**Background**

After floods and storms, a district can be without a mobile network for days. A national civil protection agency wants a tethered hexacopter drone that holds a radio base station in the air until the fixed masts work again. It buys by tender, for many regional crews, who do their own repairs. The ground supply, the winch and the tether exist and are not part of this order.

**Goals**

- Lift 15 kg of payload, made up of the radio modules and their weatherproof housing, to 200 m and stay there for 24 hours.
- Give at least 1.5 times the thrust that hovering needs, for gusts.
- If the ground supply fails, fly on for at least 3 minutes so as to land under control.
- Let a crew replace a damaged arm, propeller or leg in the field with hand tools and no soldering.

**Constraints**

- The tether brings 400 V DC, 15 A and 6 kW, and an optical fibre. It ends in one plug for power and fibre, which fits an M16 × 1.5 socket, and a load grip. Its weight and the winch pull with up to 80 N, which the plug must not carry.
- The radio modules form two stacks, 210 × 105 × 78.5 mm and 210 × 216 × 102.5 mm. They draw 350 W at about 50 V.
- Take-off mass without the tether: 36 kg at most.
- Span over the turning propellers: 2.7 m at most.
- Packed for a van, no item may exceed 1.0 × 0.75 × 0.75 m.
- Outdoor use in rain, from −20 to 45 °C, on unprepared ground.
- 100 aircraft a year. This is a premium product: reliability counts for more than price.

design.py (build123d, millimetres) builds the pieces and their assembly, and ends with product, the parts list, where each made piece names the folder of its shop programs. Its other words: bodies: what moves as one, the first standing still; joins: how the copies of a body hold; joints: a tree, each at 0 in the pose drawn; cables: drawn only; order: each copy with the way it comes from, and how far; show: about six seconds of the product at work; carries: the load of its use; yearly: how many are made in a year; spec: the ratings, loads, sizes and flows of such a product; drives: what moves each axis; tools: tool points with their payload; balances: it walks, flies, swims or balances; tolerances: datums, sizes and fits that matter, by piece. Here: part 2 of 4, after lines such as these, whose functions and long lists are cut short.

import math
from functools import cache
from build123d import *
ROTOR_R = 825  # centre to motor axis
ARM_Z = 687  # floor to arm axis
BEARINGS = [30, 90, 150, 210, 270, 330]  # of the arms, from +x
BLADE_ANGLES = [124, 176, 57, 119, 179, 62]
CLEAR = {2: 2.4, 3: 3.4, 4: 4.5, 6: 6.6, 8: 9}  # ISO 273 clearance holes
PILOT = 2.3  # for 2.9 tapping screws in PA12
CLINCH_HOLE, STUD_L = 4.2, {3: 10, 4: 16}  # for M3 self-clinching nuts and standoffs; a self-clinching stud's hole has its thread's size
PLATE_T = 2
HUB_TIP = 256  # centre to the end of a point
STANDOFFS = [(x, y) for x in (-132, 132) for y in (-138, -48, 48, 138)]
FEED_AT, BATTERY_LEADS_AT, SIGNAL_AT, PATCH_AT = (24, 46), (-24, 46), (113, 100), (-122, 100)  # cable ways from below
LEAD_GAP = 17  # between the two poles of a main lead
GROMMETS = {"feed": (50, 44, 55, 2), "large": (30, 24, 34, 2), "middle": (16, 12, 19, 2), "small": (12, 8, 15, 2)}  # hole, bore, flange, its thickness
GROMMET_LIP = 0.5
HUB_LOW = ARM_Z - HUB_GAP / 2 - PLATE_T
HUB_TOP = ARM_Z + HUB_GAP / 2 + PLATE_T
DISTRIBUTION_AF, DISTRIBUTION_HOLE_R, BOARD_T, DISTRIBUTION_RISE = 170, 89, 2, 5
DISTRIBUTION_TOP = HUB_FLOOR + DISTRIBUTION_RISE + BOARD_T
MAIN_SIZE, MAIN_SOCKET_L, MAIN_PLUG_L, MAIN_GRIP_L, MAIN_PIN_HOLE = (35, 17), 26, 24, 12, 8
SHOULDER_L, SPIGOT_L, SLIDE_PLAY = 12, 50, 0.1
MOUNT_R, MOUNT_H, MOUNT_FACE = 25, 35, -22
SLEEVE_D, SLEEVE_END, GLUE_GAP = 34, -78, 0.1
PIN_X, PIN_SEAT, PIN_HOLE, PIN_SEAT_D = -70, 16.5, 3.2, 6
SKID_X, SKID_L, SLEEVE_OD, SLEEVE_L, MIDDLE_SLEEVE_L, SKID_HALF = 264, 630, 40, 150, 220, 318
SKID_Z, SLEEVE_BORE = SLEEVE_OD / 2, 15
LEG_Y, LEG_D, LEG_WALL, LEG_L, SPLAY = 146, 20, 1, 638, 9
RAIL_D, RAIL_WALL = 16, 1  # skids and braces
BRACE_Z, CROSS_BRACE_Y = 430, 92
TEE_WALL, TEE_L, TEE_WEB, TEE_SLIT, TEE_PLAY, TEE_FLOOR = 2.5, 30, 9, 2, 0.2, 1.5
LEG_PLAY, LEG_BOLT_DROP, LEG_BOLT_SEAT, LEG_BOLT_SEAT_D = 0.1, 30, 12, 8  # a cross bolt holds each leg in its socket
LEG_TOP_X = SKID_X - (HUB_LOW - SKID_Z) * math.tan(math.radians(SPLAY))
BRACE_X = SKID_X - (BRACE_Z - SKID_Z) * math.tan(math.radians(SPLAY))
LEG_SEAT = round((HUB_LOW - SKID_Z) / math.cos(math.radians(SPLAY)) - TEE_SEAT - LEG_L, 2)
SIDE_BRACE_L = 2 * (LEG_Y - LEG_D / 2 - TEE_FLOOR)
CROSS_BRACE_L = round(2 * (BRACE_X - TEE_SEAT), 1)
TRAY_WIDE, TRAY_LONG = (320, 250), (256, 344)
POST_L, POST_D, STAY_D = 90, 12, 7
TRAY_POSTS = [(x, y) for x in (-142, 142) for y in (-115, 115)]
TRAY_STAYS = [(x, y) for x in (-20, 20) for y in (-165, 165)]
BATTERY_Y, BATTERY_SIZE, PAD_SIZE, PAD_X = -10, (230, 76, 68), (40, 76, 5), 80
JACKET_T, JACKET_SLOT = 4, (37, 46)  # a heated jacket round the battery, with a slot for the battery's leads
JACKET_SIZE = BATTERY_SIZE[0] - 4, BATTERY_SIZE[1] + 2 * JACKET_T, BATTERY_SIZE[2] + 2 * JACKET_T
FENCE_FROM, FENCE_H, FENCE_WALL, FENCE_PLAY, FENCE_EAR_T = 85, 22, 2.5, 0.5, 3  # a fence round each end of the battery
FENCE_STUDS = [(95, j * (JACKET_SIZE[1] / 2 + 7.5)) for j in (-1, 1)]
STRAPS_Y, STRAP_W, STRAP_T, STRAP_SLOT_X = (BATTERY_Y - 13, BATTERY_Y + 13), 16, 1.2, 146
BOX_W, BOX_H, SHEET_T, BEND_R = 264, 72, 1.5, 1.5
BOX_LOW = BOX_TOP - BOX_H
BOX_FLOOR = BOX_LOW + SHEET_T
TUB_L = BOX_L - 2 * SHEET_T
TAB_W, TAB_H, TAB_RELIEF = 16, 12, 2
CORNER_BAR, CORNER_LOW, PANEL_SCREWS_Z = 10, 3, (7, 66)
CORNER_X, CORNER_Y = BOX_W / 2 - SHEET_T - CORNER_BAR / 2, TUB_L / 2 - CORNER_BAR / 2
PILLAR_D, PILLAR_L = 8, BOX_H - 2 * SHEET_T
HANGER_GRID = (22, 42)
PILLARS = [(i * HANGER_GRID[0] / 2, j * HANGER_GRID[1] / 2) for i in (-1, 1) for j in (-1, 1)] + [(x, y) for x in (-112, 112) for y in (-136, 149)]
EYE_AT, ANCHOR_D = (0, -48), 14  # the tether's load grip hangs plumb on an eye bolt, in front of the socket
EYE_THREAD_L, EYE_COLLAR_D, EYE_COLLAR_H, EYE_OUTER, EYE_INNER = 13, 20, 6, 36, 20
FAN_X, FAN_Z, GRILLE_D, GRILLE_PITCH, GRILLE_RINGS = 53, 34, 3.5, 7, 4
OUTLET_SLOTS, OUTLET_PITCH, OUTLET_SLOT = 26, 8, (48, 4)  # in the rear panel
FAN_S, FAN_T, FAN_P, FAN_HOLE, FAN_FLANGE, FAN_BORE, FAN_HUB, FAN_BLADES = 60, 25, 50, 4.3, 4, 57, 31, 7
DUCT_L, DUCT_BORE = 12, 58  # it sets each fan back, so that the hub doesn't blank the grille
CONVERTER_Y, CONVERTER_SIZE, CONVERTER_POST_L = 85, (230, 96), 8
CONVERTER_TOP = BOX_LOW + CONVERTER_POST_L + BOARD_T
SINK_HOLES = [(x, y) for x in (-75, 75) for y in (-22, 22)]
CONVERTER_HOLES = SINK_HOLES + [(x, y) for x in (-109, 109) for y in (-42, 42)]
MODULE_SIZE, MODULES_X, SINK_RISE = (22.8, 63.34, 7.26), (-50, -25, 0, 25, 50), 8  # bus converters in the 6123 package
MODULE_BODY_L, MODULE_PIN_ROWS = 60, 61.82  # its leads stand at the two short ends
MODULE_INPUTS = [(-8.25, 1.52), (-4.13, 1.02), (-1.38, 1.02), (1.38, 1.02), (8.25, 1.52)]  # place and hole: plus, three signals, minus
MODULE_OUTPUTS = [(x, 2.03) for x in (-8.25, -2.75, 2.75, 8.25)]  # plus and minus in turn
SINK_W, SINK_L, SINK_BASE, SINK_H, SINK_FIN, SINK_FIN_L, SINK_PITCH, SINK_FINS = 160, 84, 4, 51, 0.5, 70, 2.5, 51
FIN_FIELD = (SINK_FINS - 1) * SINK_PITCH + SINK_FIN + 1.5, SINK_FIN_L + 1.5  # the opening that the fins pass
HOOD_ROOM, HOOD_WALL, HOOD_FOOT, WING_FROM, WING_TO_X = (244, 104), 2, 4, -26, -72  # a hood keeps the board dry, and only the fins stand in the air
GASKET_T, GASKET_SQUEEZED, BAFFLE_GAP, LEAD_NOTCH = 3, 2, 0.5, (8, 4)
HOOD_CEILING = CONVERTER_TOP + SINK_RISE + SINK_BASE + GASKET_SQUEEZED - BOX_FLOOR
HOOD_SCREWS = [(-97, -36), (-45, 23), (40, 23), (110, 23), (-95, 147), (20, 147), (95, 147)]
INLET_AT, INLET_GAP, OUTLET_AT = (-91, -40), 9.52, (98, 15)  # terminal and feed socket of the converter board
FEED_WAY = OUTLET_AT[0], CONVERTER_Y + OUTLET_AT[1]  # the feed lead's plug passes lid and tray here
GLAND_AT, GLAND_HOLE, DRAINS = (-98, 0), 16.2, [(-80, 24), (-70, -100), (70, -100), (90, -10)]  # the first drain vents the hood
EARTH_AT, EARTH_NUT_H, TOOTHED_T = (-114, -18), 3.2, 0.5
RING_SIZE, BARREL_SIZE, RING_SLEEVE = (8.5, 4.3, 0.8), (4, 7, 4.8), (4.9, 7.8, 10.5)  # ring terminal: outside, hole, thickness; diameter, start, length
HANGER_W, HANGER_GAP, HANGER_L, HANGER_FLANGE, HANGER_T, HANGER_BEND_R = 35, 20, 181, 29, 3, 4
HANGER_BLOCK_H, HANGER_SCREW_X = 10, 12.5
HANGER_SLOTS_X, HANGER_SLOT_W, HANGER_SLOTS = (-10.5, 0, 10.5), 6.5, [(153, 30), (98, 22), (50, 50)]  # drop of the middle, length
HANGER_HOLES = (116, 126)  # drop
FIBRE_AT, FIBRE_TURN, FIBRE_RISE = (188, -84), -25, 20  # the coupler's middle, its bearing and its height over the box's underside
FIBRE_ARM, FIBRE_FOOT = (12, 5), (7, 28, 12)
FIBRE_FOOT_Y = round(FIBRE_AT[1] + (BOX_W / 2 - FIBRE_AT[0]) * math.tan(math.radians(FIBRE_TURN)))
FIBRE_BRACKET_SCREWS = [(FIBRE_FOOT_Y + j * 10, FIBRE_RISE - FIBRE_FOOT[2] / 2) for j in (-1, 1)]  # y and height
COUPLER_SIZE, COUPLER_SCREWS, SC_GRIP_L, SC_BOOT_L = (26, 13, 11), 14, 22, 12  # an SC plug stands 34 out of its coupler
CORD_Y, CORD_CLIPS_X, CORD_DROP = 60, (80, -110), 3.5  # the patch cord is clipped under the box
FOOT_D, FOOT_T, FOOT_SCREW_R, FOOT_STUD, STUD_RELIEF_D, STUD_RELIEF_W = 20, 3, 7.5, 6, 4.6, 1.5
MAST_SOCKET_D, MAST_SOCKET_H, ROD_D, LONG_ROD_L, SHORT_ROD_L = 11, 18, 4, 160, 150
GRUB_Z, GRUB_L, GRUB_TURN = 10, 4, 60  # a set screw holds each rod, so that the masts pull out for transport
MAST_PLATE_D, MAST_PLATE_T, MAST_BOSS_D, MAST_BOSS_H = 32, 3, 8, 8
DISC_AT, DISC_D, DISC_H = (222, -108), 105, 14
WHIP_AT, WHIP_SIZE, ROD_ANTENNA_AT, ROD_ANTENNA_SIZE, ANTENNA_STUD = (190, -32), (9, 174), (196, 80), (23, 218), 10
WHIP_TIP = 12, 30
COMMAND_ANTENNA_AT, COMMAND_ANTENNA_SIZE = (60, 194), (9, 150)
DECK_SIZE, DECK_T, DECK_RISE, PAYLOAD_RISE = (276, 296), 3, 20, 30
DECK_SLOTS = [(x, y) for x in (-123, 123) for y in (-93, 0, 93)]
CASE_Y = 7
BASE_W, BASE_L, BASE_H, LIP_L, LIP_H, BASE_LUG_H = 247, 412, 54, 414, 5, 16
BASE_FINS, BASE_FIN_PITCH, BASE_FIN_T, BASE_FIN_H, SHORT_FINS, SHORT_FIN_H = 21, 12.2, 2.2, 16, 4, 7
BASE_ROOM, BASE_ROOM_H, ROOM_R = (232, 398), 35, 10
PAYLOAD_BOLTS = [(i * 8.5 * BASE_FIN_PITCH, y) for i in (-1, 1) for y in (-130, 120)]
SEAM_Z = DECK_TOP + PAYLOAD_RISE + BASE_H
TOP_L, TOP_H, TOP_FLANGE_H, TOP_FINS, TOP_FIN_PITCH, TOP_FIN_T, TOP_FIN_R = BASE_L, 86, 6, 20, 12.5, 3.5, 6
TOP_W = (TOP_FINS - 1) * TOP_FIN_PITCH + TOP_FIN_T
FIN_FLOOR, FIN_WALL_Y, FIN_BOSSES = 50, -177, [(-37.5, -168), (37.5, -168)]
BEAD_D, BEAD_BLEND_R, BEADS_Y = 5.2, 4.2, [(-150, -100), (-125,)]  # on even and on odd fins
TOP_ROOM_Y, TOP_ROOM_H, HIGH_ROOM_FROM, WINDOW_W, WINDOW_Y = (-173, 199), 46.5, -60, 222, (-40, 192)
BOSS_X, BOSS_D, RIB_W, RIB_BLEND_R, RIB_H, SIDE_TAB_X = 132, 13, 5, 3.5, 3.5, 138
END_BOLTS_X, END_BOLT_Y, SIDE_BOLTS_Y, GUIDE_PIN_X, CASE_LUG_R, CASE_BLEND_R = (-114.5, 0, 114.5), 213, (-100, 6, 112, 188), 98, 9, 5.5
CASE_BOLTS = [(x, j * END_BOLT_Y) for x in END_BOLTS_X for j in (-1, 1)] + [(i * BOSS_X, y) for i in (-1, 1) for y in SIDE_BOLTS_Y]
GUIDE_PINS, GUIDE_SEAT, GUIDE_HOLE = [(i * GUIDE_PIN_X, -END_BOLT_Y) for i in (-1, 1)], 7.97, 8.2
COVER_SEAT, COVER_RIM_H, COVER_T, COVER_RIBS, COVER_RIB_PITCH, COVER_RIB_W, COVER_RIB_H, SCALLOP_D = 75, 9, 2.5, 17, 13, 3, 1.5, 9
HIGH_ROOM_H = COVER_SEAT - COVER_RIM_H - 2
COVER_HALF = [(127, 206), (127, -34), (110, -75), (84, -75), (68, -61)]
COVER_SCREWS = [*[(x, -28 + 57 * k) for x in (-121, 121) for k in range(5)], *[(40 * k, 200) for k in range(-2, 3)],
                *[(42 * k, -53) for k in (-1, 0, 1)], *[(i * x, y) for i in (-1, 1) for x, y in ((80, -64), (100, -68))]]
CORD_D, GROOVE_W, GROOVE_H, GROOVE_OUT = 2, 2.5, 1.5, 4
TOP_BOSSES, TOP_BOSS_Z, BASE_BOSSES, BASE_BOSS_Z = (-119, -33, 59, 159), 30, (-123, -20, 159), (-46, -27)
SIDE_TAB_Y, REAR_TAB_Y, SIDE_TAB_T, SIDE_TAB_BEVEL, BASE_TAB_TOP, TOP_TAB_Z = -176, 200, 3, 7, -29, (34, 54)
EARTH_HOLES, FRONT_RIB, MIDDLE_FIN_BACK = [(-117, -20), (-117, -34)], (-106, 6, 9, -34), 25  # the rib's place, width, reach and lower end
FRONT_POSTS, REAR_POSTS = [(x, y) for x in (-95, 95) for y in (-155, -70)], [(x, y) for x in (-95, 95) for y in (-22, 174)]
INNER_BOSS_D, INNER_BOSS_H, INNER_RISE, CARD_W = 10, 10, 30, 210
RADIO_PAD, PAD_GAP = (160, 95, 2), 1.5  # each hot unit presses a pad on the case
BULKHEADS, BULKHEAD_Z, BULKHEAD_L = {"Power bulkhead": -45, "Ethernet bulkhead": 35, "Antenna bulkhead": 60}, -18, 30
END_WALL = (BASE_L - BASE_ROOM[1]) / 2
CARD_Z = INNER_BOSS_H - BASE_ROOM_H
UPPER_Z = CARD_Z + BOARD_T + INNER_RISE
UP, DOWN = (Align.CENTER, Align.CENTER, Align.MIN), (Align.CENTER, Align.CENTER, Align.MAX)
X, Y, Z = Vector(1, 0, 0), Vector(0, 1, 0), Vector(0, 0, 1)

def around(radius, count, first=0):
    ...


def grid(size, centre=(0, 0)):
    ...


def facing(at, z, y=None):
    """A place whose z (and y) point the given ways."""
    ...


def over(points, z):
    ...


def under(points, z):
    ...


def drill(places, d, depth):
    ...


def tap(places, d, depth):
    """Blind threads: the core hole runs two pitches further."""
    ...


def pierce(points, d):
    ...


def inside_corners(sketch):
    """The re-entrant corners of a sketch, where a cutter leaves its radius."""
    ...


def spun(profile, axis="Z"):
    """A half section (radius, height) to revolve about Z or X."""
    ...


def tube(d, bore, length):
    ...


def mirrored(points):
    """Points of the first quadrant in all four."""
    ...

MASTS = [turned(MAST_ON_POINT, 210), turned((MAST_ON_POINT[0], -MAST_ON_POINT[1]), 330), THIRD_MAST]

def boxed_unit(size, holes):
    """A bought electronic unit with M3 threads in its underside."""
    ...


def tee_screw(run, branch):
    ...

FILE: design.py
def tee(run, branch):
    """A slit tee: one tube runs through along y, one ends in the branch along z, and a screw in the web clamps both."""
    run_r, branch_r, back = run / 2 + TEE_WALL + 0.3, branch / 2 + TEE_WALL, branch / 2 + 4
    with BuildPart() as fitting:
        with Locations(facing((0, -back, 0), Y)):
            Cylinder(run_r, TEE_L + back, align=UP)
        revolve(spun([(0, 0), (min(run_r, branch_r) - 2, 0), (branch_r, run / 2), (branch_r, TEE_L), (0, TEE_L)]), Axis.Z)
        with BuildSketch(Plane.YZ):
            Polygon((0, 0), (TEE_L - 1, 0), (TEE_L - 1, run_r + 1), (branch_r + 1, TEE_L - 1), (0, TEE_L - 1), align=None)
        extrude(amount=TEE_WEB / 2, both=True)
        drill([facing((0, TEE_L, 0), Y)], run + TEE_PLAY, TEE_L + back)
        drill(over([(0, 0)], TEE_L), branch + TEE_PLAY, TEE_L - run / 2 - TEE_FLOOR)
        drill([facing((TEE_WEB / 2, *tee_screw(run, branch)), X)], CLEAR[3], TEE_WEB)
        Box(TEE_SLIT, 3 * TEE_L, TEE_L, align=UP, mode=Mode.SUBTRACT)
    return fitting.part


def make_skid_tee():
    return tee(RAIL_D, LEG_D)


def make_leg_tee():
    return tee(LEG_D, RAIL_D)


def make_cross_tee():
    return tee(RAIL_D, RAIL_D)


def make_leg():
    """The bolt's hole is drilled through the socket, with the leg pushed home."""
    with BuildPart() as leg:
        add(tube(LEG_D, LEG_D - 2 * LEG_WALL, LEG_L))
        drill([facing((0, LEG_D / 2, LEG_L + LEG_SEAT - LEG_BOLT_DROP), Y)], PIN_HOLE, LEG_D)
    return leg.part


def make_skid():
    return tube(RAIL_D, RAIL_D - 2 * RAIL_WALL, SKID_L)


def make_side_brace():
    return tube(RAIL_D, RAIL_D - 2 * RAIL_WALL, SIDE_BRACE_L)


def make_cross_brace():
    return tube(RAIL_D, RAIL_D - 2 * RAIL_WALL, CROSS_BRACE_L)


def make_end_sleeve():
    return tube(SLEEVE_OD, SLEEVE_BORE, SLEEVE_L)


def make_middle_sleeve():
    return tube(SLEEVE_OD, SLEEVE_BORE, MIDDLE_SLEEVE_L)


# ================================================================ tray and converter box
ALL_FENCE_STUDS = [(i * x, BATTERY_Y + y) for i in (-1, 1) for x, y in FENCE_STUDS]


def make_tray():
    with BuildPart() as tray:
        with BuildSketch() as plan:
            Rectangle(*TRAY_WIDE)
            Rectangle(*TRAY_LONG)
            fillet(plan.vertices(), 12)
            pierce([*TRAY_POSTS, *TRAY_STAYS, *PILLARS, EYE_AT], CLEAR[4])
            pierce([FEED_WAY], GROMMETS["feed"][0])
            pierce(ALL_FENCE_STUDS, 3)
            with Locations(*mirrored([(52, 161)])):
                SlotOverall(46, 4, mode=Mode.SUBTRACT)
            with Locations(*[(i * STRAP_SLOT_X, y) for i in (-1, 1) for y in STRAPS_Y]):
                SlotOverall(STRAP_W + 5, 4, rotation=90, mode=Mode.SUBTRACT)
        extrude(amount=PLATE_T)
    return tray.part


def post(d, length):
    with BuildPart() as piece:
        Cylinder(d / 2, length, align=UP)
        chamfer(piece.edges().filter_by(GeomType.CIRCLE), 0.3)
        tap(over([(0, 0)], length) + under([(0, 0)], 0), 4, 9)
    return piece.part


def make_tray_post():
    return post(POST_D, POST_L)


def make_tray_stay():
    return post(STAY_D, POST_L)


def make_box_pillar():
    return post(PILLAR_D, PILLAR_L)


def make_anchor_pillar():
    """It leads the tether's pull from the eye bolt into the tray."""
    with BuildPart() as pillar:
        Cylinder(ANCHOR_D / 2, PILLAR_L, align=UP)
        chamfer(pillar.edges().filter_by(GeomType.CIRCLE), 0.3)
        tap(over([(0, 0)], PILLAR_L), 4, 9)
        tap(under([(0, 0)], 0), 6, EYE_THREAD_L + 1)
    return pillar.part


def make_battery_fence():
    """z = 0 on the tray, under the battery's middle."""
    end, width = BATTERY_SIZE[0] / 2 + FENCE_PLAY, JACKET_SIZE[1] + 2 * FENCE_PLAY
    with BuildPart() as fence:
        with BuildSketch():
            with Locations((FENCE_FROM, 0)):
                RectangleRounded(end + FENCE_WALL - FENCE_FROM, width + 2 * FENCE_WALL, 2, align=(Align.MIN, Align.CENTER))
        extrude(amount=FENCE_H)
        with BuildSketch():
            with Locations((FENCE_STUDS[0][0], 0)):
                SlotCenterToCenter(2 * FENCE_STUDS[1][1], 12, rotation=90)
            pierce(FENCE_STUDS, CLEAR[3])
        extrude(amount=FENCE_EAR_T)
        Box(2 * end, width, FENCE_H, align=UP, mode=Mode.SUBTRACT)
    return fence.part


def make_battery():
    with BuildPart() as battery:
        Box(*BATTERY_SIZE, align=UP)
        fillet(battery.edges().filter_by(Axis.Y), 5)
    return battery.part


def make_battery_jacket():
    """It slides onto the battery from the end; the slot lets the leads pass."""
    length, width, height = JACKET_SIZE
    with BuildPart() as jacket:
        Box(length, width, height, align=UP)
        with Locations((0, 0, JACKET_T)):
            Box(length, *BATTERY_SIZE[1:], align=UP, mode=Mode.SUBTRACT)
        with Locations((-length / 2, width / 2, height / 2)):
            Box(2 * JACKET_SLOT[0], 2 * JACKET_T, JACKET_SLOT[1], mode=Mode.SUBTRACT)
    return jacket.part


def make_battery_pad():
    with BuildPart() as pad:
        with BuildSketch():
            RectangleRounded(*PAD_SIZE[:2], 5)
        extrude(amount=PAD_SIZE[2])
    return pad.part


def make_strap():
    """Over the battery, down through the tray's slots and hooked round its edges; z = 0 on the tray."""
    top, half, edge, low = PAD_SIZE[2] + JACKET_SIZE[2], JACKET_SIZE[0] / 2, TRAY_WIDE[0] / 2, -PLATE_T
    slot = STRAP_SLOT_X + 2
    inner = [(half, top), (slot - STRAP_T, 2), (slot - STRAP_T, low - STRAP_T), (edge + STRAP_T, low - STRAP_T), (edge + STRAP_T, 5)]
    outer = [(edge, 5), (edge, low), (slot, low), (slot, 2.3), (half + 0.8, top + STRAP_T)]
    with BuildPart() as strap:
        with BuildSketch(Plane.XZ):
            Polygon((0, top), *inner, *outer, (0, top + STRAP_T), align=None)
            mirror(about=Plane.YZ)
        extrude(amount=STRAP_W / 2, both=True)
    return strap.part


def bent_angle(across, up, t, radius):
    """The section of a sheet bent square, its outer corner at the origin and its legs along -x and +y."""
    with BuildSketch() as section:
        Polygon((0, 0), (0, up), (-t, up), (-t, t), (-across, t), (-across, 0), align=None)
        fillet(section.vertices().sort_by_distance((0, 0, 0))[0], radius + t)
        fillet(section.vertices().sort_by_distance((-t, t, 0))[0], radius)
    return section.sketch


CONVERTER_POSTS = [(x, CONVERTER_Y + y) for x, y in CONVERTER_HOLES]


def make_box_tub():
    root = TUB_L / 2 - SHEET_T - BEND_R
    with BuildPart() as tub:
        with BuildSketch(Plane.XZ):
            add(Pos(BOX_W / 2, 0) * bent_angle(BOX_W / 2, BOX_H - SHEET_T, SHEET_T, BEND_R))
            mirror(about=Plane.YZ)
        extrude(amount=TUB_L / 2, both=True)
        with Locations(*[(0, j * (root + 4), 0) for j in (-1, 1)]):
            Box(TAB_W + 2 * TAB_RELIEF, 2 * (4 + TAB_RELIEF), 2 * SHEET_T, mode=Mode.SUBTRACT)
        with BuildSketch(Plane.YZ):  # a tab at each end holds the middle of the panel
            add(Pos(TUB_L / 2, 0) * bent_angle(12, TAB_H, SHEET_T, BEND_R))
            mirror(about=Plane.YZ)
        extrude(amount=TAB_W / 2, both=True)
        for points, d in ((PILLARS, CLEAR[4]), (HOOD_SCREWS + DRAINS, CLEAR[3]), ([EYE_AT], CLEAR[6]), ([GLAND_AT], GLAND_HOLE), (CONVERTER_POSTS, CLINCH_HOLE), ([EARTH_AT], 4)):
            drill(under(points, 0), d, SHEET_T)
        drill([facing((BOX_W / 2, y, z), X) for y, z in FIBRE_BRACKET_SCREWS], CLEAR[3], SHEET_T)
        drill([facing((i * BOX_W / 2, j * CORNER_Y, BOX_H / 2), i * X) for i in (-1, 1) for j in (-1, 1)], CLEAR[3], SHEET_T)
        drill([facing((0, j * TUB_L / 2, PANEL_SCREWS_Z[0]), j * Y) for j in (-1, 1)], CLINCH_HOLE, SHEET_T)
    return tub.part


PANEL_SCREWS = [(i * CORNER_X, z) for i in (-1, 1) for z in PANEL_SCREWS_Z] + [(0, PANEL_SCREWS_Z[0])]
FAN_SCREWS = [p for i in (-1, 1) for p in grid((FAN_P, FAN_P), (i * FAN_X, FAN_Z))]


def make_front_panel():
    span = range(-GRILLE_RINGS, GRILLE_RINGS + 1)
    grille = [(GRILLE_PITCH * (i + j / 2), GRILLE_PITCH * j * math.sin(math.radians(60))) for j in span for i in span if abs(i + j) <= GRILLE_RINGS]
    with BuildPart() as panel:
        with BuildSketch():
            RectangleRounded(BOX_W, BOX_H, 2, align=(Align.CENTER, Align.MIN))
            pierce([(i * FAN_X + x, FAN_Z + y) for i in (-1, 1) for x, y in grille], GRILLE_D)
            pierce(FAN_SCREWS, CLEAR[4])
            pierce(PANEL_SCREWS, CLEAR[3])
        extrude(amount=SHEET_T)
    return panel.part


def make_rear_panel():
    with BuildPart() as panel:
        with BuildSketch():
            RectangleRounded(BOX_W, BOX_H, 2, align=(Align.CENTER, Align.MIN))
            with Locations((0, (TAB_H + BOX_H) / 2)):
                with GridLocations(OUTLET_PITCH, 0, OUTLET_SLOTS, 1):
                    SlotOverall(*OUTLET_SLOT, rotation=90, mode=Mode.SUBTRACT)
            pierce(PANEL_SCREWS, CLEAR[3])
        extrude(amount=SHEET_T)
    return panel.part


def make_box_lid():
    with BuildPart() as lid:
        with BuildSketch():
            RectangleRounded(BOX_W, TUB_L, 1)
            pierce([*PILLARS, EYE_AT], CLEAR[4])
            pierce([FEED_WAY], GROMMETS["feed"][0] + 2)  # clear of the tray's grommet
        extrude(amount=SHEET_T)
    return lid.part


def make_corner_bar():
    with BuildPart() as bar:
        with Locations((0, 0, CORNER_LOW)):
            Box(CORNER_BAR, CORNER_BAR, BOX_H - SHEET_T - CORNER_LOW, align=UP)
        drill([facing((0, CORNER_BAR / 2, z), Y) for z in PANEL_SCREWS_Z] + [facing((CORNER_BAR / 2, 0, BOX_H / 2), X)], 3, CORNER_BAR)
    return bar.part


def make_converter_board():
    with BuildPart() as board:
        with BuildSketch():
            Rectangle(*CONVERTER_SIZE)
            pierce(CONVERTER_HOLES, 3.2)
            pierce([(OUTLET_AT[0], OUTLET_AT[1] + j * LEAD_GAP / 2) for j in (-1, 1)], MAIN_PIN_HOLE)
            for side, pins in ((-1, MODULE_INPUTS), (1, MODULE_OUTPUTS)):
                for u, hole in pins:
                    pierce([(x + u, side * MODULE_PIN_ROWS / 2) for x in MODULES_X], hole)
        extrude(amount=BOARD_T)
    return board.part


def make_bus_converter():
    """Its leads are drawn down to the board's face."""
    width, length, height = MODULE_SIZE
    with BuildPart() as module:
        Box(width, MODULE_BODY_L, height, align=UP)
        for side, pins in ((-1, MODULE_INPUTS), (1, MODULE_OUTPUTS)):
            for x, hole in pins:
                with Locations((x, side * (length + MODULE_BODY_L) / 4, 0)):
                    Box(hole - 0.5, (length - MODULE_BODY_L) / 2, height / 2, align=UP)
    return module.part


def make_thermal_pad():
    with BuildPart() as pad:
        Box(MODULES_X[-1] - MODULES_X[0] + MODULE_SIZE[0], MODULE_BODY_L, SINK_RISE - MODULE_SIZE[2], align=UP)
    return pad.part


def make_heat_sink():
    """Skived fins, with a land all round for the hood's gasket."""
    with BuildPart() as sink:
        Box(SINK_W, SINK_L, SINK_BASE, align=UP)
        with GridLocations(SINK_PITCH, 0, SINK_FINS, 1):
            Box(SINK_FIN, SINK_FIN_L, SINK_H, align=UP)
        drill(under(SINK_HOLES, 0), CLEAR[3], SINK_BASE)
    return sink.part


def make_sink_thermistor():
    return tube(SINK_PITCH - SINK_FIN - GLUE_GAP, 0, 12)


def hood_plan(grow, low_part=True):
    """The hood's room, grown all round: a low part over the board, and a tall wing for the 400 V inlet."""
    left, back = -HOOD_ROOM[0] / 2 - grow, CONVERTER_Y + HOOD_ROOM[1] / 2 + grow
    with BuildSketch() as plan:
        with Locations((left, back)):
            Rectangle(WING_TO_X + grow - left, back - WING_FROM + grow, align=(Align.MIN, Align.MAX))
            if low_part:
                Rectangle(HOOD_ROOM[0] + 2 * grow, HOOD_ROOM[1] + 2 * grow, align=(Align.MIN, Align.MAX))
        fillet(plan.vertices(), 2 + grow / 2)
    return plan.sketch


def make_converter_hood():
    """z = 0 on the box's floor. Its baffle closes the box all round the fins."""
    foot, top, baffle_y = Pos(0, 0, GASKET_SQUEEZED), PILLAR_L - BAFFLE_GAP, CONVERTER_Y - SINK_FIN_L / 2 + 3
    with BuildPart() as hood:
        extrude(foot * hood_plan(HOOD_WALL + HOOD_FOOT), amount=HOOD_WALL, dir=Z)
        extrude(foot * hood_plan(HOOD_WALL), amount=HOOD_CEILING + HOOD_WALL - GASKET_SQUEEZED, dir=Z)
        extrude(foot * hood_plan(HOOD_WALL, False), amount=top - GASKET_SQUEEZED, dir=Z)
        with Locations((0, baffle_y, GASKET_SQUEEZED)):
            Box(BOX_W - 2 * (SHEET_T + BAFFLE_GAP), HOOD_WALL, top - GASKET_SQUEEZED, align=UP)
        with Locations((SIGNAL_AT[0], baffle_y, top)):
            Box(LEAD_NOTCH[0], HOOD_WALL, LEAD_NOTCH[1], align=DOWN, mode=Mode.SUBTRACT)
        with BuildSketch(Plane.XY.offset(GASKET_SQUEEZED)):
            for x, y in HOOD_SCREWS:
                SlotCenterPoint((x, y + math.copysign(5, CONVERTER_Y - y)), (x, y), 7)
        extrude(amount=10)
        with Locations(*over(HOOD_SCREWS, 0)):  # they stop the gasket's squeeze
            Cylinder(3.5, GASKET_SQUEEZED, align=UP)
        extrude(hood_plan(0), amount=HOOD_CEILING, dir=Z, mode=Mode.SUBTRACT)
        extrude(hood_plan(0, False), amount=top - HOOD_WALL, dir=Z, mode=Mode.SUBTRACT)
        with BuildSketch(Plane.XY.offset(HOOD_CEILING)):
            with Locations((0, CONVERTER_Y)):
                Rectangle(*FIN_FIELD)
            with Locations(FEED_WAY):
                RectangleRounded(MAIN_SIZE[1] + 1.5, MAIN_SIZE[0] + 1.5, 2)
        extrude(amount=top, mode=Mode.SUBTRACT)
        drill(under(HOOD_SCREWS, 0), PILOT, 10)
    return hood.part


def make_floor_gasket():
    with BuildPart() as gasket:
        with BuildSketch():
            add(hood_plan(HOOD_WALL + HOOD_FOOT))
            add(hood_plan(0), mode=Mode.SUBTRACT)
        extrude(amount=GASKET_T)
    return gasket.part


def make_sink_gasket():
    """It lies on the sink's land and grips the feed socket; the origin is over the board's middle."""
    with BuildPart() as gasket:
        with BuildSketch():
            with Locations((WING_TO_X + 1, 0)):
                RectangleRounded(OUTLET_AT[0] + MAIN_SIZE[1] - WING_TO_X, SINK_L, 3, align=(Align.MIN, Align.CENTER))
            RectangleRounded(*FIN_FIELD, 1, mode=Mode.SUBTRACT)
            with Locations(OUTLET_AT):
                RectangleRounded(MAIN_SIZE[1] - 0.6, MAIN_SIZE[0] - 0.6, 2, mode=Mode.SUBTRACT)
            pierce(SINK_HOLES[2:], 7)
        extrude(amount=GASKET_T)
    return gasket.part


def make_fan_duct():
    with BuildPart() as duct:
        with BuildSketch():
            RectangleRounded(FAN_S + 1, FAN_S + 1, 4.5)
            pierce([(0, 0)], DUCT_BORE)
            pierce(grid((FAN_P, FAN_P)), CLEAR[4])
        extrude(amount=DUCT_L)
    return duct.part


def make_cable_gland():
    """M16 x 1.5, with its seal and dome nut; the thread points to -z."""
    with BuildPart() as gland:
        revolve(spun([(0, -7), (8, -7), (8, 0), (9.4, 0), (9.4, 1), (8, 1), (8, 6.5), (9.1, 6.5), (9.1, 18), (6.2, 23), (0, 23)]), Axis.Z)
        for low, high in ((1, 5.5), (6.5, 15)):
            with BuildSketch(Plane.XY.offset(low)):
                RegularPolygon(9.5, 6, major_radius=False)
            extrude(amount=high - low)
        drill(over([(0, 0)], 23), 10, 30)
    return gland.part


def make_eye_bolt():
    wire = (EYE_OUTER - EYE_INNER) / 2
    with BuildPart() as bolt:
        revolve(spun([(0, -EYE_THREAD_L), (3, -EYE_THREAD_L), (3, 0), (EYE_COLLAR_D / 2, 0), (EYE_COLLAR_D / 2, EYE_COLLAR_H / 2), (wire / 4, EYE_COLLAR_H),
                      (0, EYE_COLLAR_H)]), Axis.Z)
        with Locations(Pos(0, 0, EYE_OUTER / 2 + 0.5) * Rot(90, 0, 0)):
            Torus((EYE_OUTER - wire) / 2, wire / 2)
    return bolt.part


def make_cord_clip():
    """A self-adhesive base with an open claw; the cord runs along x."""
    with BuildPart() as clip:
        Box(14, 14, 1.5, align=UP)
        Box(6, 6, CORD_DROP + 1.2, align=UP)
        drill([facing((3, 0, CORD_DROP), X)], 3, 6)
    return clip.part


def make_earth_terminal():
    (outside, hole, t), (barrel, first, length) = RING_SIZE, BARREL_SIZE
    with BuildPart() as terminal:
        with BuildSketch():
            Circle(outside / 2)
            Rectangle(first + 0.6, 0.85 * barrel, align=(Align.MIN, Align.CENTER))
            pierce([(0, 0)], hole)
        extrude(amount=t)
        with Locations(facing((first, 0, barrel / 2), X)):
            add(tube(barrel, barrel - 2 * t, length))
    return terminal.part


def make_earth_sleeve():
    outside, first, length = RING_SLEEVE
    with BuildPart() as sleeve:
        with Locations(facing((first, 0, BARREL_SIZE[0] / 2), X)):
            add(tube(outside, BARREL_SIZE[0] + 0.06, length))
    return sleeve.part


def make_fan_frame():
    with BuildPart() as frame:
        with BuildSketch(Plane.XY, Plane.XY.offset(FAN_T - FAN_FLANGE)):
            RectangleRounded(FAN_S, FAN_S, 4.2)
        extrude(amount=FAN_FLANGE)
        Cylinder(FAN_S / 2 - 0.2, FAN_T, align=UP)
        Cylinder(FAN_BORE / 2, FAN_T, align=UP, mode=Mode.SUBTRACT)
        Cylinder(FAN_HUB / 2, 3, align=UP)
        with PolarLocations((FAN_BORE + FAN_HUB) / 4, 3, -90):
            Box((FAN_BORE - FAN_HUB) / 2 + 1.5, 3.8, 3, align=UP)
        drill(over(grid((FAN_P, FAN_P)), FAN_T), FAN_HOLE, FAN_T)
    return frame.part


def make_fan_rotor():
    low, high, tip = 3.4, FAN_T - 0.5, FAN_BORE / 2 - 0.8
    with BuildPart() as blade:
        for radius, lean in ((FAN_HUB / 2 - 3, 48), (tip + 2, 28)):
            c, s = math.cos(math.radians(lean)), math.sin(math.radians(lean))
            with BuildSketch(Plane((radius, 0, (low + high) / 2), (0, c, s), (1, 0, 0))):
                Rectangle(22, 1)
        loft()
        Cylinder(tip, high, align=UP, mode=Mode.INTERSECT)
    with BuildPart() as rotor:
        with Locations((0, 0, low)):
            Cylinder(FAN_HUB / 2, high - low, align=UP)
        with PolarLocations(0, FAN_BLADES):
            add(blade.part)
    return rotor.part


HANGER_SCREWS = [(i * HANGER_SCREW_X, HANGER_BLOCK_H / 2 - HANGER_L) for i in (-1, 1)]


def make_hanger_cheek():
    """z = 0 under the box; the flange points to +y."""
    face = Plane((0, HANGER_GAP / 2, 0), x_dir=X, z_dir=-Y)
    with BuildPart() as cheek:
        with BuildSketch(Plane((0, HANGER_GAP / 2, 0), x_dir=-Y, z_dir=X)):
            add(bent_angle(HANGER_FLANGE - HANGER_GAP / 2, HANGER_L, HANGER_T, HANGER_BEND_R))
        extrude(amount=HANGER_W / 2, both=True)
        with BuildSketch(face):
            for drop, length in HANGER_SLOTS:
                with Locations(*[(x, -drop) for x in HANGER_SLOTS_X]):
                    SlotOverall(length, HANGER_SLOT_W, rotation=90)
        extrude(amount=-HANGER_T, mode=Mode.SUBTRACT)
        drill([face.location * Pos(x, z) for x, z in HANGER_SCREWS], CLEAR[3], HANGER_T)
        drill([face.location * Pos(0, -drop) for drop in HANGER_HOLES], CLEAR[3], HANGER_T)
        drill(over([p for p in grid(HANGER_GRID) if p[1] > 0], 0), CLEAR[4], HANGER_T)
    return cheek.part


def make_hanger_block():
    with BuildPart() as block:
        Box(HANGER_W, HANGER_GAP, HANGER_BLOCK_H, align=UP)
        drill(under([(0, 0)], 0), 16, HANGER_BLOCK_H)  # M16 x 1.5 for the tether socket
        tap([facing((i * HANGER_SCREW_X, j * HANGER_GAP / 2, HANGER_BLOCK_H / 2), j * Y) for i in (-1, 1) for j in (-1, 1)], 3, 7)
    return block.part


def make_tether_socket():
    with BuildPart() as socket:
        revolve(spun([(0, -14), (1.5, -14), (1.5, -8), (8, -8), (8, -5), (10, -5), (10, 0), (8, 0), (8, HANGER_BLOCK_H), (7, HANGER_BLOCK_H), (7, 40), (0, 40)]), Axis.Z)
    return socket.part


FIBRE_PLACE = Pos(*FIBRE_AT, FIBRE_RISE) * Rot(0, 0, FIBRE_TURN)


def make_fibre_bracket():
    """An arm from the box's side that lies under the coupler; z = 0 at the box's underside."""
    width, thick = FIBRE_ARM
    with BuildPart() as bracket:
        with Locations(FIBRE_PLACE * Pos(COUPLER_SIZE[0] / 2, 0, 0)):
            Box(BOX_W / 2, width, thick, align=(Align.MAX, Align.CENTER, Align.MAX))
        split(bisect_by=Plane.YZ.offset(BOX_W / 2), keep=Keep.TOP)
        with Locations((BOX_W / 2, FIBRE_FOOT_Y, FIBRE_RISE)):
            Box(*FIBRE_FOOT, align=(Align.MIN, Align.CENTER, Align.MAX))
        drill([FIBRE_PLACE * Pos(i * COUPLER_SCREWS / 2, 0, 0) for i in (-1, 1)], CLEAR[3], thick)
        drill([facing((BOX_W / 2, y, z), -X) for y, z in FIBRE_BRACKET_SCREWS], PILOT, FIBRE_FOOT[0])
    return bracket.part


def make_fibre_coupler():
    return boxed_unit(COUPLER_SIZE, [(-COUPLER_SCREWS / 2, 0), (COUPLER_SCREWS / 2, 0)])


def fibre_plug(width, height):
    """Its nose lies at x = 0, its boot toward +x."""
    with BuildPart() as plug:
        with Locations((0, 0, COUPLER_SIZE[2] / 2)):
            Box(SC_GRIP_L, width, height, align=(Align.MIN, Align.CENTER, Align.CENTER))
        chamfer(plug.edges().filter_by(Axis.X), 1.5)
        with Locations(facing((SC_GRIP_L, 0, COUPLER_SIZE[2] / 2), X)):
            Cone(3.5, 2.2, SC_BOOT_L, align=UP)
    return plug.part


def make_tether_fibre_plug():
    return fibre_plug(9, 8)


def make_patch_plug():
    return fibre_plug(15, 15)

# ================================================================ masts and antennas
def make_mast_foot():
    top, neck, thread_end = FOOT_T + FOOT_STUD, STUD_RELIEF_D / 2, FOOT_T + STUD_RELIEF_W
    with BuildPart() as foot:
        revolve(spun([(0, 0), (FOOT_D / 2, 0), (FOOT_D / 2, FOOT_T), (neck, FOOT_T), (neck, thread_end), (3, thread_end), (3, top - 0.7), (neck, top), (0, top)]), Axis.Z)
        drill(over(around(FOOT_SCREW_R, 4), FOOT_T), CLEAR[2], FOOT_T)
    return foot.part


def make_mast_socket():
    outer = MAST_SOCKET_D / 2
    with BuildPart() as socket:
        revolve(spun([(0, 0), (outer, 0), (outer, GRUB_Z + 2), (3.5, MAST_SOCKET_H), (0, MAST_SOCKET_H)]), Axis.Z)
        tap(under([(0, 0)], 0), 6, FOOT_STUD + 1.5)
        drill(over([(0, 0)], MAST_SOCKET_H), ROD_D + SLIDE_PLAY, MAST_SOCKET_H)
        drill([facing((outer, 0, GRUB_Z), X)], 3, outer)  # tapped
    return socket.part


def make_long_rod():
    return tube(ROD_D, 0, LONG_ROD_L)


def make_short_rod():
    return tube(ROD_D, 0, SHORT_ROD_L)


def make_mast_plate():
    """z = 0 at the rod's end."""
    with BuildPart() as plate:
        Cylinder(MAST_PLATE_D / 2, MAST_PLATE_T, align=UP)
        Cylinder(MAST_BOSS_D / 2, MAST_BOSS_H, align=DOWN)
        drill(under([(0, 0)], -MAST_BOSS_H), ROD_D + GLUE_GAP, MAST_BOSS_H)
    return plate.part


def make_satellite_puck():
    with BuildPart() as puck:
        revolve(spun([(0, 0), (21, 0), (24, 3), (24, 8), (26.5, 9), (26.5, 10.5), (17, 17), (15.5, 17), (15.5, 18.5), (0, 18.5)]), Axis.Z)
    return puck.part


def make_compass_disc():
    with BuildPart() as disc:
        Cylinder(DISC_D / 2, DISC_H, align=UP)
        fillet(disc.edges().group_by(Axis.Z)[-1], 5)
        fillet(disc.edges().group_by(Axis.Z)[0], 3)
    return disc.part


def antenna(d, length):
    """It hangs from z = 0 by an M6 stud."""
    with BuildPart() as rod:
        Cylinder(d / 2, length, align=DOWN)
        fillet(rod.edges().group_by(Axis.Z)[0], d / 3)
        Cylinder(3, ANTENNA_STUD, align=UP)
    return rod.part


def make_whip_antenna():
    d, length = WHIP_TIP
    with BuildPart() as whip:
        with Locations((0, 0, -WHIP_SIZE[1])):
            Cylinder(d / 2, length, align=UP)
        fillet(whip.edges().filter_by(GeomType.CIRCLE), 1.4)
        add(antenna(*WHIP_SIZE))
    return whip.part


def make_command_antenna():
    return antenna(*COMMAND_ANTENNA_SIZE)


def make_payload_antenna():
    return antenna(*ROD_ANTENNA_SIZE)


# ================================================================ payload
def make_deck():
    with BuildPart() as deck:
        with BuildSketch():
            RectangleRounded(*DECK_SIZE, 12)
            with GridLocations(90, 120, 2, 2):
                RectangleRounded(76, 100, 15, mode=Mode.SUBTRACT)
            with Locations(*DECK_SLOTS):
                SlotOverall(44, 4, rotation=90, mode=Mode.SUBTRACT)
            pierce(STANDOFFS, CLEAR[4])
            pierce([(x, y + CASE_Y) for x, y in PAYLOAD_BOLTS], CLEAR[6])
        extrude(amount=DECK_T)
    return deck.part


@cache
def seam_outline(length):
    """The case's flange, with a lug at each bolt and guide pin."""
    with BuildSketch() as outline:
        Rectangle(BASE_W, length)
        with Locations(*[(x, 0) for x in END_BOLTS_X]):
            SlotCenterToCenter(2 * END_BOLT_Y, 2 * CASE_LUG_R, rotation=90)
        with Locations(*[(0, y) for y in SIDE_BOLTS_Y]):
            SlotCenterToCenter(2 * BOSS_X, 2 * CASE_LUG_R)
        with Locations(*[(i * (END_BOLTS_X[-1] + GUIDE_PIN_X) / 2, -END_BOLT_Y + CASE_LUG_R) for i in (-1, 1)]):
            RectangleRounded(END_BOLTS_X[-1] - GUIDE_PIN_X + 2 * CASE_LUG_R, 4 * CASE_LUG_R, CASE_LUG_R)
        fillet(inside_corners(outline.sketch_local), CASE_BLEND_R)
    return outline.sketch


def cord_path(width, first, last):
    """The middle of a cord seal's groove round an opening."""
    with BuildSketch() as path:
        with Locations((0, (first + last) / 2)):
            RectangleRounded(width + 2 * GROOVE_OUT, last - first + 2 * GROOVE_OUT, ROOM_R + GROOVE_OUT)
    return path.sketch


SEAM_CORD, COVER_CORD = (BASE_ROOM[0], -BASE_ROOM[1] / 2, BASE_ROOM[1] / 2), (WINDOW_W, *WINDOW_Y)


def groove(opening):
    with BuildSketch() as band:
        add(offset(cord_path(*opening), GROOVE_W / 2, mode=Mode.PRIVATE))
        add(offset(cord_path(*opening), -GROOVE_W / 2, mode=Mode.PRIVATE), mode=Mode.SUBTRACT)
    return band.sketch


def cord(opening):
    path = cord_path(*opening).wire()
    with BuildPart() as seal:
        with BuildSketch(Plane(path @ 0, z_dir=path % 0)):
            Circle(CORD_D / 2)
        sweep(path=path)
    return seal.part


def make_seam_seal():
    return cord(SEAM_CORD)


def make_cover_seal():
    return cord(COVER_CORD)


def gaps(count, pitch):
    """The middles of the gaps between evenly spaced fins."""
    return [(k + 1 - count / 2) * pitch for k in range(count - 1)]


def slot_between(start, end, width):
    """A slot that reaches from start to end, round at both."""
    a, b = Vector(*start), Vector(*end)
    with Locations((a + b) / 2):
        SlotOverall((b - a).length, width, rotation=math.degrees(math.atan2((b - a).Y, (b - a).X)))


def on_both_flanks(sketch, first, last):
    """Raises a sketch (y, z) from x = first to x = last, and the same on the other side."""
    for start in (first, -last):
        extrude(Plane.YZ.offset(start) * sketch, amount=last - first, dir=X)


def make_case_base():
    gap, half = BASE_FIN_PITCH - BASE_FIN_T, BASE_L / 2
    with BuildSketch() as ribs:
        with Locations(*[(y, z) for y in BASE_BOSSES for z in BASE_BOSS_Z]):
            Circle(BOSS_D / 2 - 0.5)
        with Locations(*[(y, sum(BASE_BOSS_Z) / 2) for y in BASE_BOSSES]):
            Rectangle(RIB_W, BASE_BOSS_Z[1] - BASE_BOSS_Z[0])
        fillet(inside_corners(ribs.sketch_local), RIB_BLEND_R)
    with BuildSketch() as bosses:
        with Locations(*[(y, z) for y in BASE_BOSSES for z in BASE_BOSS_Z]):
            Circle(BOSS_D / 2 - 0.5)
    with BuildSketch() as tab:
        foot, root = 1 - BASE_H, BASE_W / 2
        Polygon((root, foot), (SIDE_TAB_X, foot), (SIDE_TAB_X, BASE_TAB_TOP - SIDE_TAB_BEVEL), (SIDE_TAB_X - SIDE_TAB_BEVEL, BASE_TAB_TOP),
                (root + RIB_H, BASE_TAB_TOP), (root + RIB_H, -LIP_H), (root, -LIP_H), align=None)
        mirror(about=Plane.YZ)
    with BuildSketch() as front_rib:
        x, width, reach, rib_end = FRONT_RIB
        with Locations((x, -half)):
            Rectangle(4 * width, 2, align=(Align.CENTER, Align.MIN))
        slot_between((x, width - half), (x, -half - reach), width)
        fillet([v for v in inside_corners(front_rib.sketch_local) if v.Y < 1 - half], CASE_BLEND_R)
    with BuildPart() as base:
        Box(BASE_W, BASE_L, BASE_H, align=DOWN)
        extrude(seam_outline(BASE_L), amount=BASE_LUG_H, dir=-Z)
        extrude(seam_outline(LIP_L), amount=LIP_H, dir=-Z)
        on_both_flanks(ribs.sketch, BASE_W / 2, BASE_W / 2 + RIB_H)
        on_both_flanks(bosses.sketch, BASE_W / 2, BOSS_X)
        extrude(Plane.XZ.offset(-SIDE_TAB_Y) * tab.sketch, amount=SIDE_TAB_T / 2, both=True)
        extrude(front_rib.sketch, amount=-rib_end, dir=-Z)
        with BuildSketch(Plane.XY.offset(-BASE_H)):
            for k, x in enumerate(gaps(BASE_FINS, BASE_FIN_PITCH)):
                stops = [y + j * 7 for u, y in PAYLOAD_BOLTS if abs(u - x) < 1 for j in (-1, 1)]  # the bolts' bosses break two gaps
                ends = [-half - gap if k >= SHORT_FINS else -half + 20, *stops, half + gap]
                for a, b in zip(ends[::2], ends[1::2]):
                    slot_between((x, a), (x, b), gap)
            with Locations((0, -half)):
                Rectangle(BASE_FIN_PITCH, 2 * MIDDLE_FIN_BACK)
        extrude(amount=BASE_FIN_H, mode=Mode.SUBTRACT)
        with BuildSketch(Plane.XY.offset(-BASE_H)):  # shallower under the earth terminal
            for x in gaps(BASE_FINS, BASE_FIN_PITCH)[:SHORT_FINS]:
                slot_between((x, -half - gap), (x, -half + 40), gap)
        extrude(amount=SHORT_FIN_H, mode=Mode.SUBTRACT)
        with BuildSketch():
            RectangleRounded(*BASE_ROOM, ROOM_R)
        extrude(amount=-BASE_ROOM_H, mode=Mode.SUBTRACT)
        with Locations(*over(FRONT_POSTS + REAR_POSTS, -BASE_ROOM_H)):
            Cylinder(INNER_BOSS_D / 2, INNER_BOSS_H, align=UP)
        extrude(groove(SEAM_CORD), amount=GROOVE_H, dir=-Z, mode=Mode.SUBTRACT)
        tap(over(FRONT_POSTS + REAR_POSTS, CARD_Z), 4, 7.5)
        drill(over(CASE_BOLTS, 0), 8, BASE_LUG_H)  # tapped
        drill(over(GUIDE_PINS, 0), GUIDE_SEAT, BASE_LUG_H)
        tap(under(PAYLOAD_BOLTS, -BASE_H), 6, 13.5)
        tap([facing((i * BOSS_X, y, BASE_BOSS_Z[0]), i * X) for i in (-1, 1) for y in BASE_BOSSES], 5, 6.5)
        tap([facing((x, -half, z), -Y) for x, z in EARTH_HOLES], 3, 5)
        drill([facing((x, half, BULKHEAD_Z), Y) for x in BULKHEADS.values()], 12, END_WALL)  # M12 x 1.5
    return base.part


@cache
def cover_outline():
    with BuildSketch() as outline:
        Polygon(*COVER_HALF[::-1], *[(-x, y) for x, y in COVER_HALF], align=None)
        fillet(outline.vertices(), 8)
    return outline.sketch


def make_case_top():
    gap, wall, half, rim = TOP_FIN_PITCH - TOP_FIN_T, TOP_W / 2, TOP_L / 2, COVER_HALF[0]
    with BuildSketch() as bosses:
        with Locations(*[(y, TOP_BOSS_Z) for y in TOP_BOSSES]):
            Circle(BOSS_D / 2)
    with BuildSketch() as ribs:
        add(bosses.sketch)
        Rectangle(TOP_L, TOP_FLANGE_H, align=(Align.CENTER, Align.MIN))
        with Locations(*[(y, 0) for y in TOP_BOSSES]):
            Rectangle(RIB_W, TOP_BOSS_Z, align=(Align.CENTER, Align.MIN))
        for y in (SIDE_TAB_Y, REAR_TAB_Y):
            slot_between((y, 0), (y, TOP_TAB_Z[1]), SIDE_TAB_T)
        fillet(inside_corners(ribs.sketch_local), RIB_BLEND_R)
    with BuildSketch() as tabs:
        for y in (SIDE_TAB_Y, REAR_TAB_Y):
            slot_between((y, TOP_TAB_Z[0]), (y, TOP_TAB_Z[1]), SIDE_TAB_T)
    with BuildSketch() as bead:
        Rectangle(TOP_FIN_T, 3 * BEAD_D)
        Circle(BEAD_D / 2)
        fillet([v for v in bead.vertices() if abs(v.Y) < BEAD_D and abs(abs(v.X) - TOP_FIN_T / 2) < 0.01], BEAD_BLEND_R)
    with BuildPart() as top:
        Box(TOP_W, TOP_L, TOP_H, align=UP)
        fillet(top.edges().filter_by(Axis.X).group_by(Axis.Z)[-1].sort_by(Axis.Y)[0], TOP_FIN_R)
        extrude(seam_outline(LIP_L), amount=TOP_FLANGE_H, dir=Z)
        on_both_flanks(ribs.sketch, wall, BASE_W / 2)
        on_both_flanks(bosses.sketch, wall, BOSS_X)
        on_both_flanks(tabs.sketch, wall, SIDE_TAB_X)
        with BuildSketch(Plane.XY.offset(COVER_SEAT)):
            add(offset(cover_outline(), 1, mode=Mode.PRIVATE))
        extrude(amount=TOP_H - COVER_SEAT, mode=Mode.SUBTRACT)
        with BuildSketch(Plane.XY.offset(COVER_SEAT)):  # the rim that carries the cover
            with Locations((0, (rim[1] + COVER_HALF[1][1]) / 2 - 2)):
                RectangleRounded(2 * rim[0], rim[1] - COVER_HALF[1][1] + 4, 3)
        extrude(amount=-COVER_RIM_H)
        with BuildSketch(Plane.XY.offset(FIN_FLOOR)):
            for x in gaps(TOP_FINS, TOP_FIN_PITCH):
                stops = [y + j * 5 for u, y in FIN_BOSSES if abs(u - x) < 1 for j in (-1, 1)]
                ends = [-half - gap, *stops, -66 if abs(x) < 60 else -80]
                for a, b in zip(ends[::2], ends[1::2]):
                    slot_between((x, a), (x, b), gap)
            with Locations(*[(x, y) for k, x in enumerate(gaps(TOP_FINS - 1, TOP_FIN_PITCH)) for y in BEADS_Y[k % 2]]):
                add(bead.sketch, mode=Mode.SUBTRACT)
        extrude(amount=TOP_H - FIN_FLOOR, mode=Mode.SUBTRACT)
        with BuildSketch(Plane.XZ.offset(-FIN_WALL_Y)):  # the fins run on down the front
            for x in gaps(TOP_FINS, TOP_FIN_PITCH):
                slot_between((x, TOP_FLANGE_H + 1), (x, TOP_H + gap), gap)
        extrude(amount=half + FIN_WALL_Y, mode=Mode.SUBTRACT)
        with BuildSketch():
            with Locations((0, sum(TOP_ROOM_Y) / 2)):
                RectangleRounded(BASE_ROOM[0], TOP_ROOM_Y[1] - TOP_ROOM_Y[0], ROOM_R)
        extrude(amount=TOP_ROOM_H, mode=Mode.SUBTRACT)
        with BuildSketch():  # behind the fins the room rises to the cover's rim
            with Locations((0, (HIGH_ROOM_FROM + TOP_ROOM_Y[1]) / 2)):
                RectangleRounded(BASE_ROOM[0], TOP_ROOM_Y[1] - HIGH_ROOM_FROM, ROOM_R)
        extrude(amount=HIGH_ROOM_H, mode=Mode.SUBTRACT)
        with BuildSketch():
            with Locations((0, sum(WINDOW_Y) / 2)):
                RectangleRounded(WINDOW_W, WINDOW_Y[1] - WINDOW_Y[0], ROOM_R)
        extrude(amount=COVER_SEAT, mode=Mode.SUBTRACT)
        extrude(Pos(0, 0, COVER_SEAT) * groove(COVER_CORD), amount=GROOVE_H, dir=-Z, mode=Mode.SUBTRACT)
        drill(under(CASE_BOLTS, 0), CLEAR[8], TOP_FLANGE_H)
        drill(under(GUIDE_PINS, 0), GUIDE_HOLE, TOP_FLANGE_H)
        tap(over(COVER_SCREWS, COVER_SEAT), 3, 5.5)
        tap(over(FIN_BOSSES, TOP_H), 4, 8)
        tap([facing((i * BOSS_X, y, TOP_BOSS_Z), i * X) for i in (-1, 1) for y in TOP_BOSSES], 5, 8)
    return top.part


def make_case_cover():
    """Ribs within a raised border, which is scalloped round each screw."""
    with BuildPart() as cover:
        extrude(cover_outline(), amount=COVER_T + COVER_RIB_H, dir=Z)
        with BuildSketch(Plane.XY.offset(COVER_T)):
            for x in gaps(COVER_RIBS + 2, COVER_RIB_PITCH):
                slot_between((x, -58 if 88 < abs(x) < 104 else -46), (x, 193), COVER_RIB_PITCH - COVER_RIB_W)
            for x, y in COVER_SCREWS:
                outward = (math.copysign(12, x), 0) if abs(x) > 110 else (0, math.copysign(16, y))
                SlotCenterPoint((x + outward[0] / 2, y + outward[1] / 2), (x, y), SCALLOP_D)
        extrude(amount=COVER_RIB_H, mode=Mode.SUBTRACT)
        drill(over(COVER_SCREWS, COVER_T), CLEAR[3], COVER_T)
    return cover.part


def amid(posts):
    return 0, (posts[0][1] + posts[1][1]) / 2


def radio_unit(posts, plate, body_w, body_h, plugs=0, spreader=False):
    """A bought module of the base station: a plate on four posts, a shielded body with room for plugs behind it, and a heat spreader below."""
    first, last = posts[0][1] - 10, posts[1][1] + 10
    with BuildPart() as unit:
        with BuildSketch():
            with Locations((0, (first + last) / 2)):
                RectangleRounded(CARD_W, last - first, 5)
            pierce(posts, CLEAR[4])
        extrude(amount=plate)
        with BuildSketch(Plane.XY.offset(plate)):
            with Locations((0, (first + last - plugs) / 2)):
                RectangleRounded(body_w, last - first - plugs, 5)
        extrude(amount=body_h)
        if spreader:
            with Locations(amid(posts)):
                Box(*RADIO_PAD[:2], INNER_BOSS_H - PAD_GAP, align=DOWN)
    return unit.part


def make_radio_supply():
    return radio_unit(FRONT_POSTS, BOARD_T, 170, 22, spreader=True)


def make_baseband_board():
    return radio_unit(REAR_POSTS, BOARD_T, 170, 12, 34, spreader=True)


def make_radio_amplifier():
    return radio_unit(FRONT_POSTS, 3, 170, TOP_ROOM_H - UPPER_Z - 3 - PAD_GAP)


def make_radio_pad():
    with BuildPart() as pad:
        Box(*RADIO_PAD, align=UP)
    return pad.part


def make_cavity_filter():
    with BuildPart() as cavity:
        add(radio_unit(REAR_POSTS, 3, 176, 54))
        with Locations((0, sum(WINDOW_Y) / 2, 57)):
            with GridLocations(40, 40, 4, 5):
                Cylinder(3, 5, align=UP)  # tuning screws
    return cavity.part


# ================================================================ standard parts
def make_screw(standard, d, length):
    """The head bears on z = 0."""
    head, high = {"ISO4762": {2: (3.8, 2), 3: (5.5, 3), 4: (7, 4), 6: (10, 6), 8: (13, 8)}, "ISO7380": {3: (5.7, 1.65), 4: (7.6, 2.2)},
                  "ISO7045": {4: (8, 3.1)}, "TAPPING": {2.9: (5.5, 2.4)}}[standard][d]
    crown = [(head / 2, 0.9 * high), (0.45 * head, high)] if standard == "ISO4762" else [(head / 2, 0.25 * high), (0.42 * head, 0.65 * high), (0.28 * head, high)]
    with BuildPart() as screw:
        revolve(spun([(0, -length), (0.38 * d, -length), (d / 2, 0.12 * d - length), (d / 2, 0), (head / 2, 0), *crown, (0, high)]), Axis.Z)
        with BuildSketch(Plane.XY.offset(high)):
            RegularPolygon(0.42 * d if standard == "ISO4762" else 0.34 * d, 6)
        extrude(amount=-0.55 * high, mode=Mode.SUBTRACT)
    return screw.part


def make_hexagon(d, flats, length, stud=0):
    """A nut or standoff, with a stud below if it has one."""
    with BuildPart() as piece:
        with BuildSketch():
            RegularPolygon(flats / 2, 6, major_radius=False)
        extrude(amount=length)
        if stud:
            Cylinder(d / 2, stud, align=DOWN)
        drill(over([(0, 0)], length), d, min(2 * d, length - 2) if stud else length)
    return piece.part


def make_round(d, bore, length):
    """A spacer, washer, dowel pin, or self-clinching stud or standoff."""
    return tube(d, bore, length)


def make_spring_pin(d, length):
    """ISO 8752, as it sits in its hole."""
    with BuildPart() as pin:
        Cylinder(d / 2, length, align=DOWN)
        chamfer(pin.edges().filter_by(GeomType.CIRCLE), 0.6, 0.3)
        Cylinder(0.3 * d, length, align=DOWN, mode=Mode.SUBTRACT)
        with Locations((0, -d / 2)):
            Box(0.12 * d, d, length, align=DOWN, mode=Mode.SUBTRACT)
    return pin.part


def make_set_screw(d, length):
    """ISO 4026; its top face lies on z = 0."""
    with BuildPart() as screw:
        revolve(spun([(0, -length), (0.38 * d, -length), (d / 2, 0.12 * d - length), (d / 2, 0), (0, 0)]), Axis.Z)
        with BuildSketch():
            RegularPolygon(d / 4, 6, major_radius=False)
        extrude(amount=-d / 2, mode=Mode.SUBTRACT)
    return screw.part


def make_clinch_nut():
    with BuildPart() as nut:
        revolve(spun([(1.5, -0.9), (CLINCH_HOLE / 2, -0.9), (CLINCH_HOLE / 2, 0), (3.15, 0), (3.15, 1.5), (1.5, 1.5)]), Axis.Z)
    return nut.part


def make_insert():
    with BuildPart() as insert:
        Cylinder(2, 6, align=DOWN)
        drill(over([(0, 0)], 0), 3, 6)
    return insert.part


def make_grommet(size, panel):
    """Pushed in from above, until its tapered lip springs out under the panel."""
    hole, bore, flange, t = GROMMETS[size]
    with BuildPart() as grommet:
        with BuildSketch(Plane.XZ) as section:
            Polygon((bore / 2, -panel - t), (hole / 2 - GROMMET_LIP, -panel - t), (hole / 2 + GROMMET_LIP, -panel), (hole / 2, -panel), (hole / 2, 0),
                    (flange / 2, 0), (flange / 2, t), (bore / 2, t), align=None)
            fillet(section.vertices().group_by(Axis.Y)[-1], t / 2)
        revolve(axis=Axis.Z)
    return grommet.part


def make_bulkhead():
    """A sealed M12 x 1.5 socket with its cable plug."""
    with BuildPart() as bulkhead:
        with BuildSketch():
            RegularPolygon(8, 6, major_radius=False)
        extrude(amount=3)
        revolve(spun([(0, -END_WALL), (6, -END_WALL), (6, 5), (7.5, 5), (7.5, 16), (6.5, 16), (6.5, 25), (4, BULKHEAD_L), (0, BULKHEAD_L)]), Axis.Z)
    return bulkhead.part


# ================================================================ where each copy stands
ROOTS = [Rot(0, 0, b) * Pos(HUB_TIP, 0, ARM_Z) for b in BEARINGS]
BOARD_EDGES = [Rot(0, 0, b) * Pos(DISTRIBUTION_AF / 2, 0, DISTRIBUTION_TOP) for b in BEARINGS]
MAIN_MOUTH = DISTRIBUTION_TOP - BOARD_T - MAIN_SOCKET_L
MOUNTS = [Rot(0, 0, b) * Pos(ROTOR_R, 0, ARM_Z) for b in BEARINGS]
MOTORS = [at * Pos(0, 0, MOUNT_H / 2) for at in MOUNTS]
ROTORS = [at * Rot(0, 0, angle - b) for at, b, angle in zip(MOTORS, BEARINGS, BLADE_ANGLES)]
CORNERS = [(i, j) for i in (-1, 1) for j in (-1, 1)]
LEG_WAYS = {i: Z.rotate(Axis.Y, -i * SPLAY) for i in (-1, 1)}
SKID_TEES = [facing((i * SKID_X, j * LEG_Y, SKID_Z), LEG_WAYS[i], -j * Y) for i, j in CORNERS]
LEG_TEES = [facing((i * BRACE_X, j * LEG_Y, BRACE_Z), -j * Y, -LEG_WAYS[i]) for i, j in CORNERS]
CROSS_TEES = [facing((i * BRACE_X, j * CROSS_BRACE_Y, BRACE_Z), -i * X, -j * Y) for i, j in CORNERS]
TEE_SCREWS = [at * facing((TEE_WEB / 2, *tee_screw(*sizes)), X, Y + Z) for tees, sizes in
              ((SKID_TEES, (RAIL_D, LEG_D)), (LEG_TEES, (LEG_D, RAIL_D)), (CROSS_TEES, (RAIL_D, RAIL_D))) for at in tees]
PANELS = [facing((0, j * TUB_L / 2, BOX_LOW), j * Y, Z) for j in (-1, 1)]
FANS = [PANELS[0] * Pos(i * FAN_X, FAN_Z, -DUCT_L - FAN_T) for i in (-1, 1)]
CONVERTER = Pos(0, CONVERTER_Y, CONVERTER_TOP)
OUTLET_MOUTH = Pos(*FEED_WAY, CONVERTER_TOP + MAIN_SOCKET_L) * Rot(0, 0, -90) * Rot(180, 0, 0)
COUPLER_PLACE = Pos(0, 0, BOX_LOW) * FIBRE_PLACE
LEG_SOCKETS = [facing((i * LEG_TOP_X, j * LEG_Y, HUB_LOW), LEG_WAYS[i], i * Y) for i, j in CORNERS]
LEG_BOLTS = [at * facing((0, i * j * LEG_BOLT_SEAT, -LEG_BOLT_DROP), i * j * Y) for at, (i, j) in zip(LEG_SOCKETS, CORNERS)]
MAST_SOCKETS = [at * Rot(0, 0, GRUB_TURN) for at in over(MASTS, HUB_TOP + FOOT_T)]
EARTH_RING = Pos(*EARTH_AT, BOX_FLOOR + EARTH_NUT_H + TOOTHED_T)
CHEEKS = [Pos(0, 0, BOX_LOW) * Rot(0, 0, a) for a in (0, 180)]
CASE = Pos(0, CASE_Y, SEAM_Z)
ROD_Z = HUB_TOP + FOOT_T + FOOT_STUD
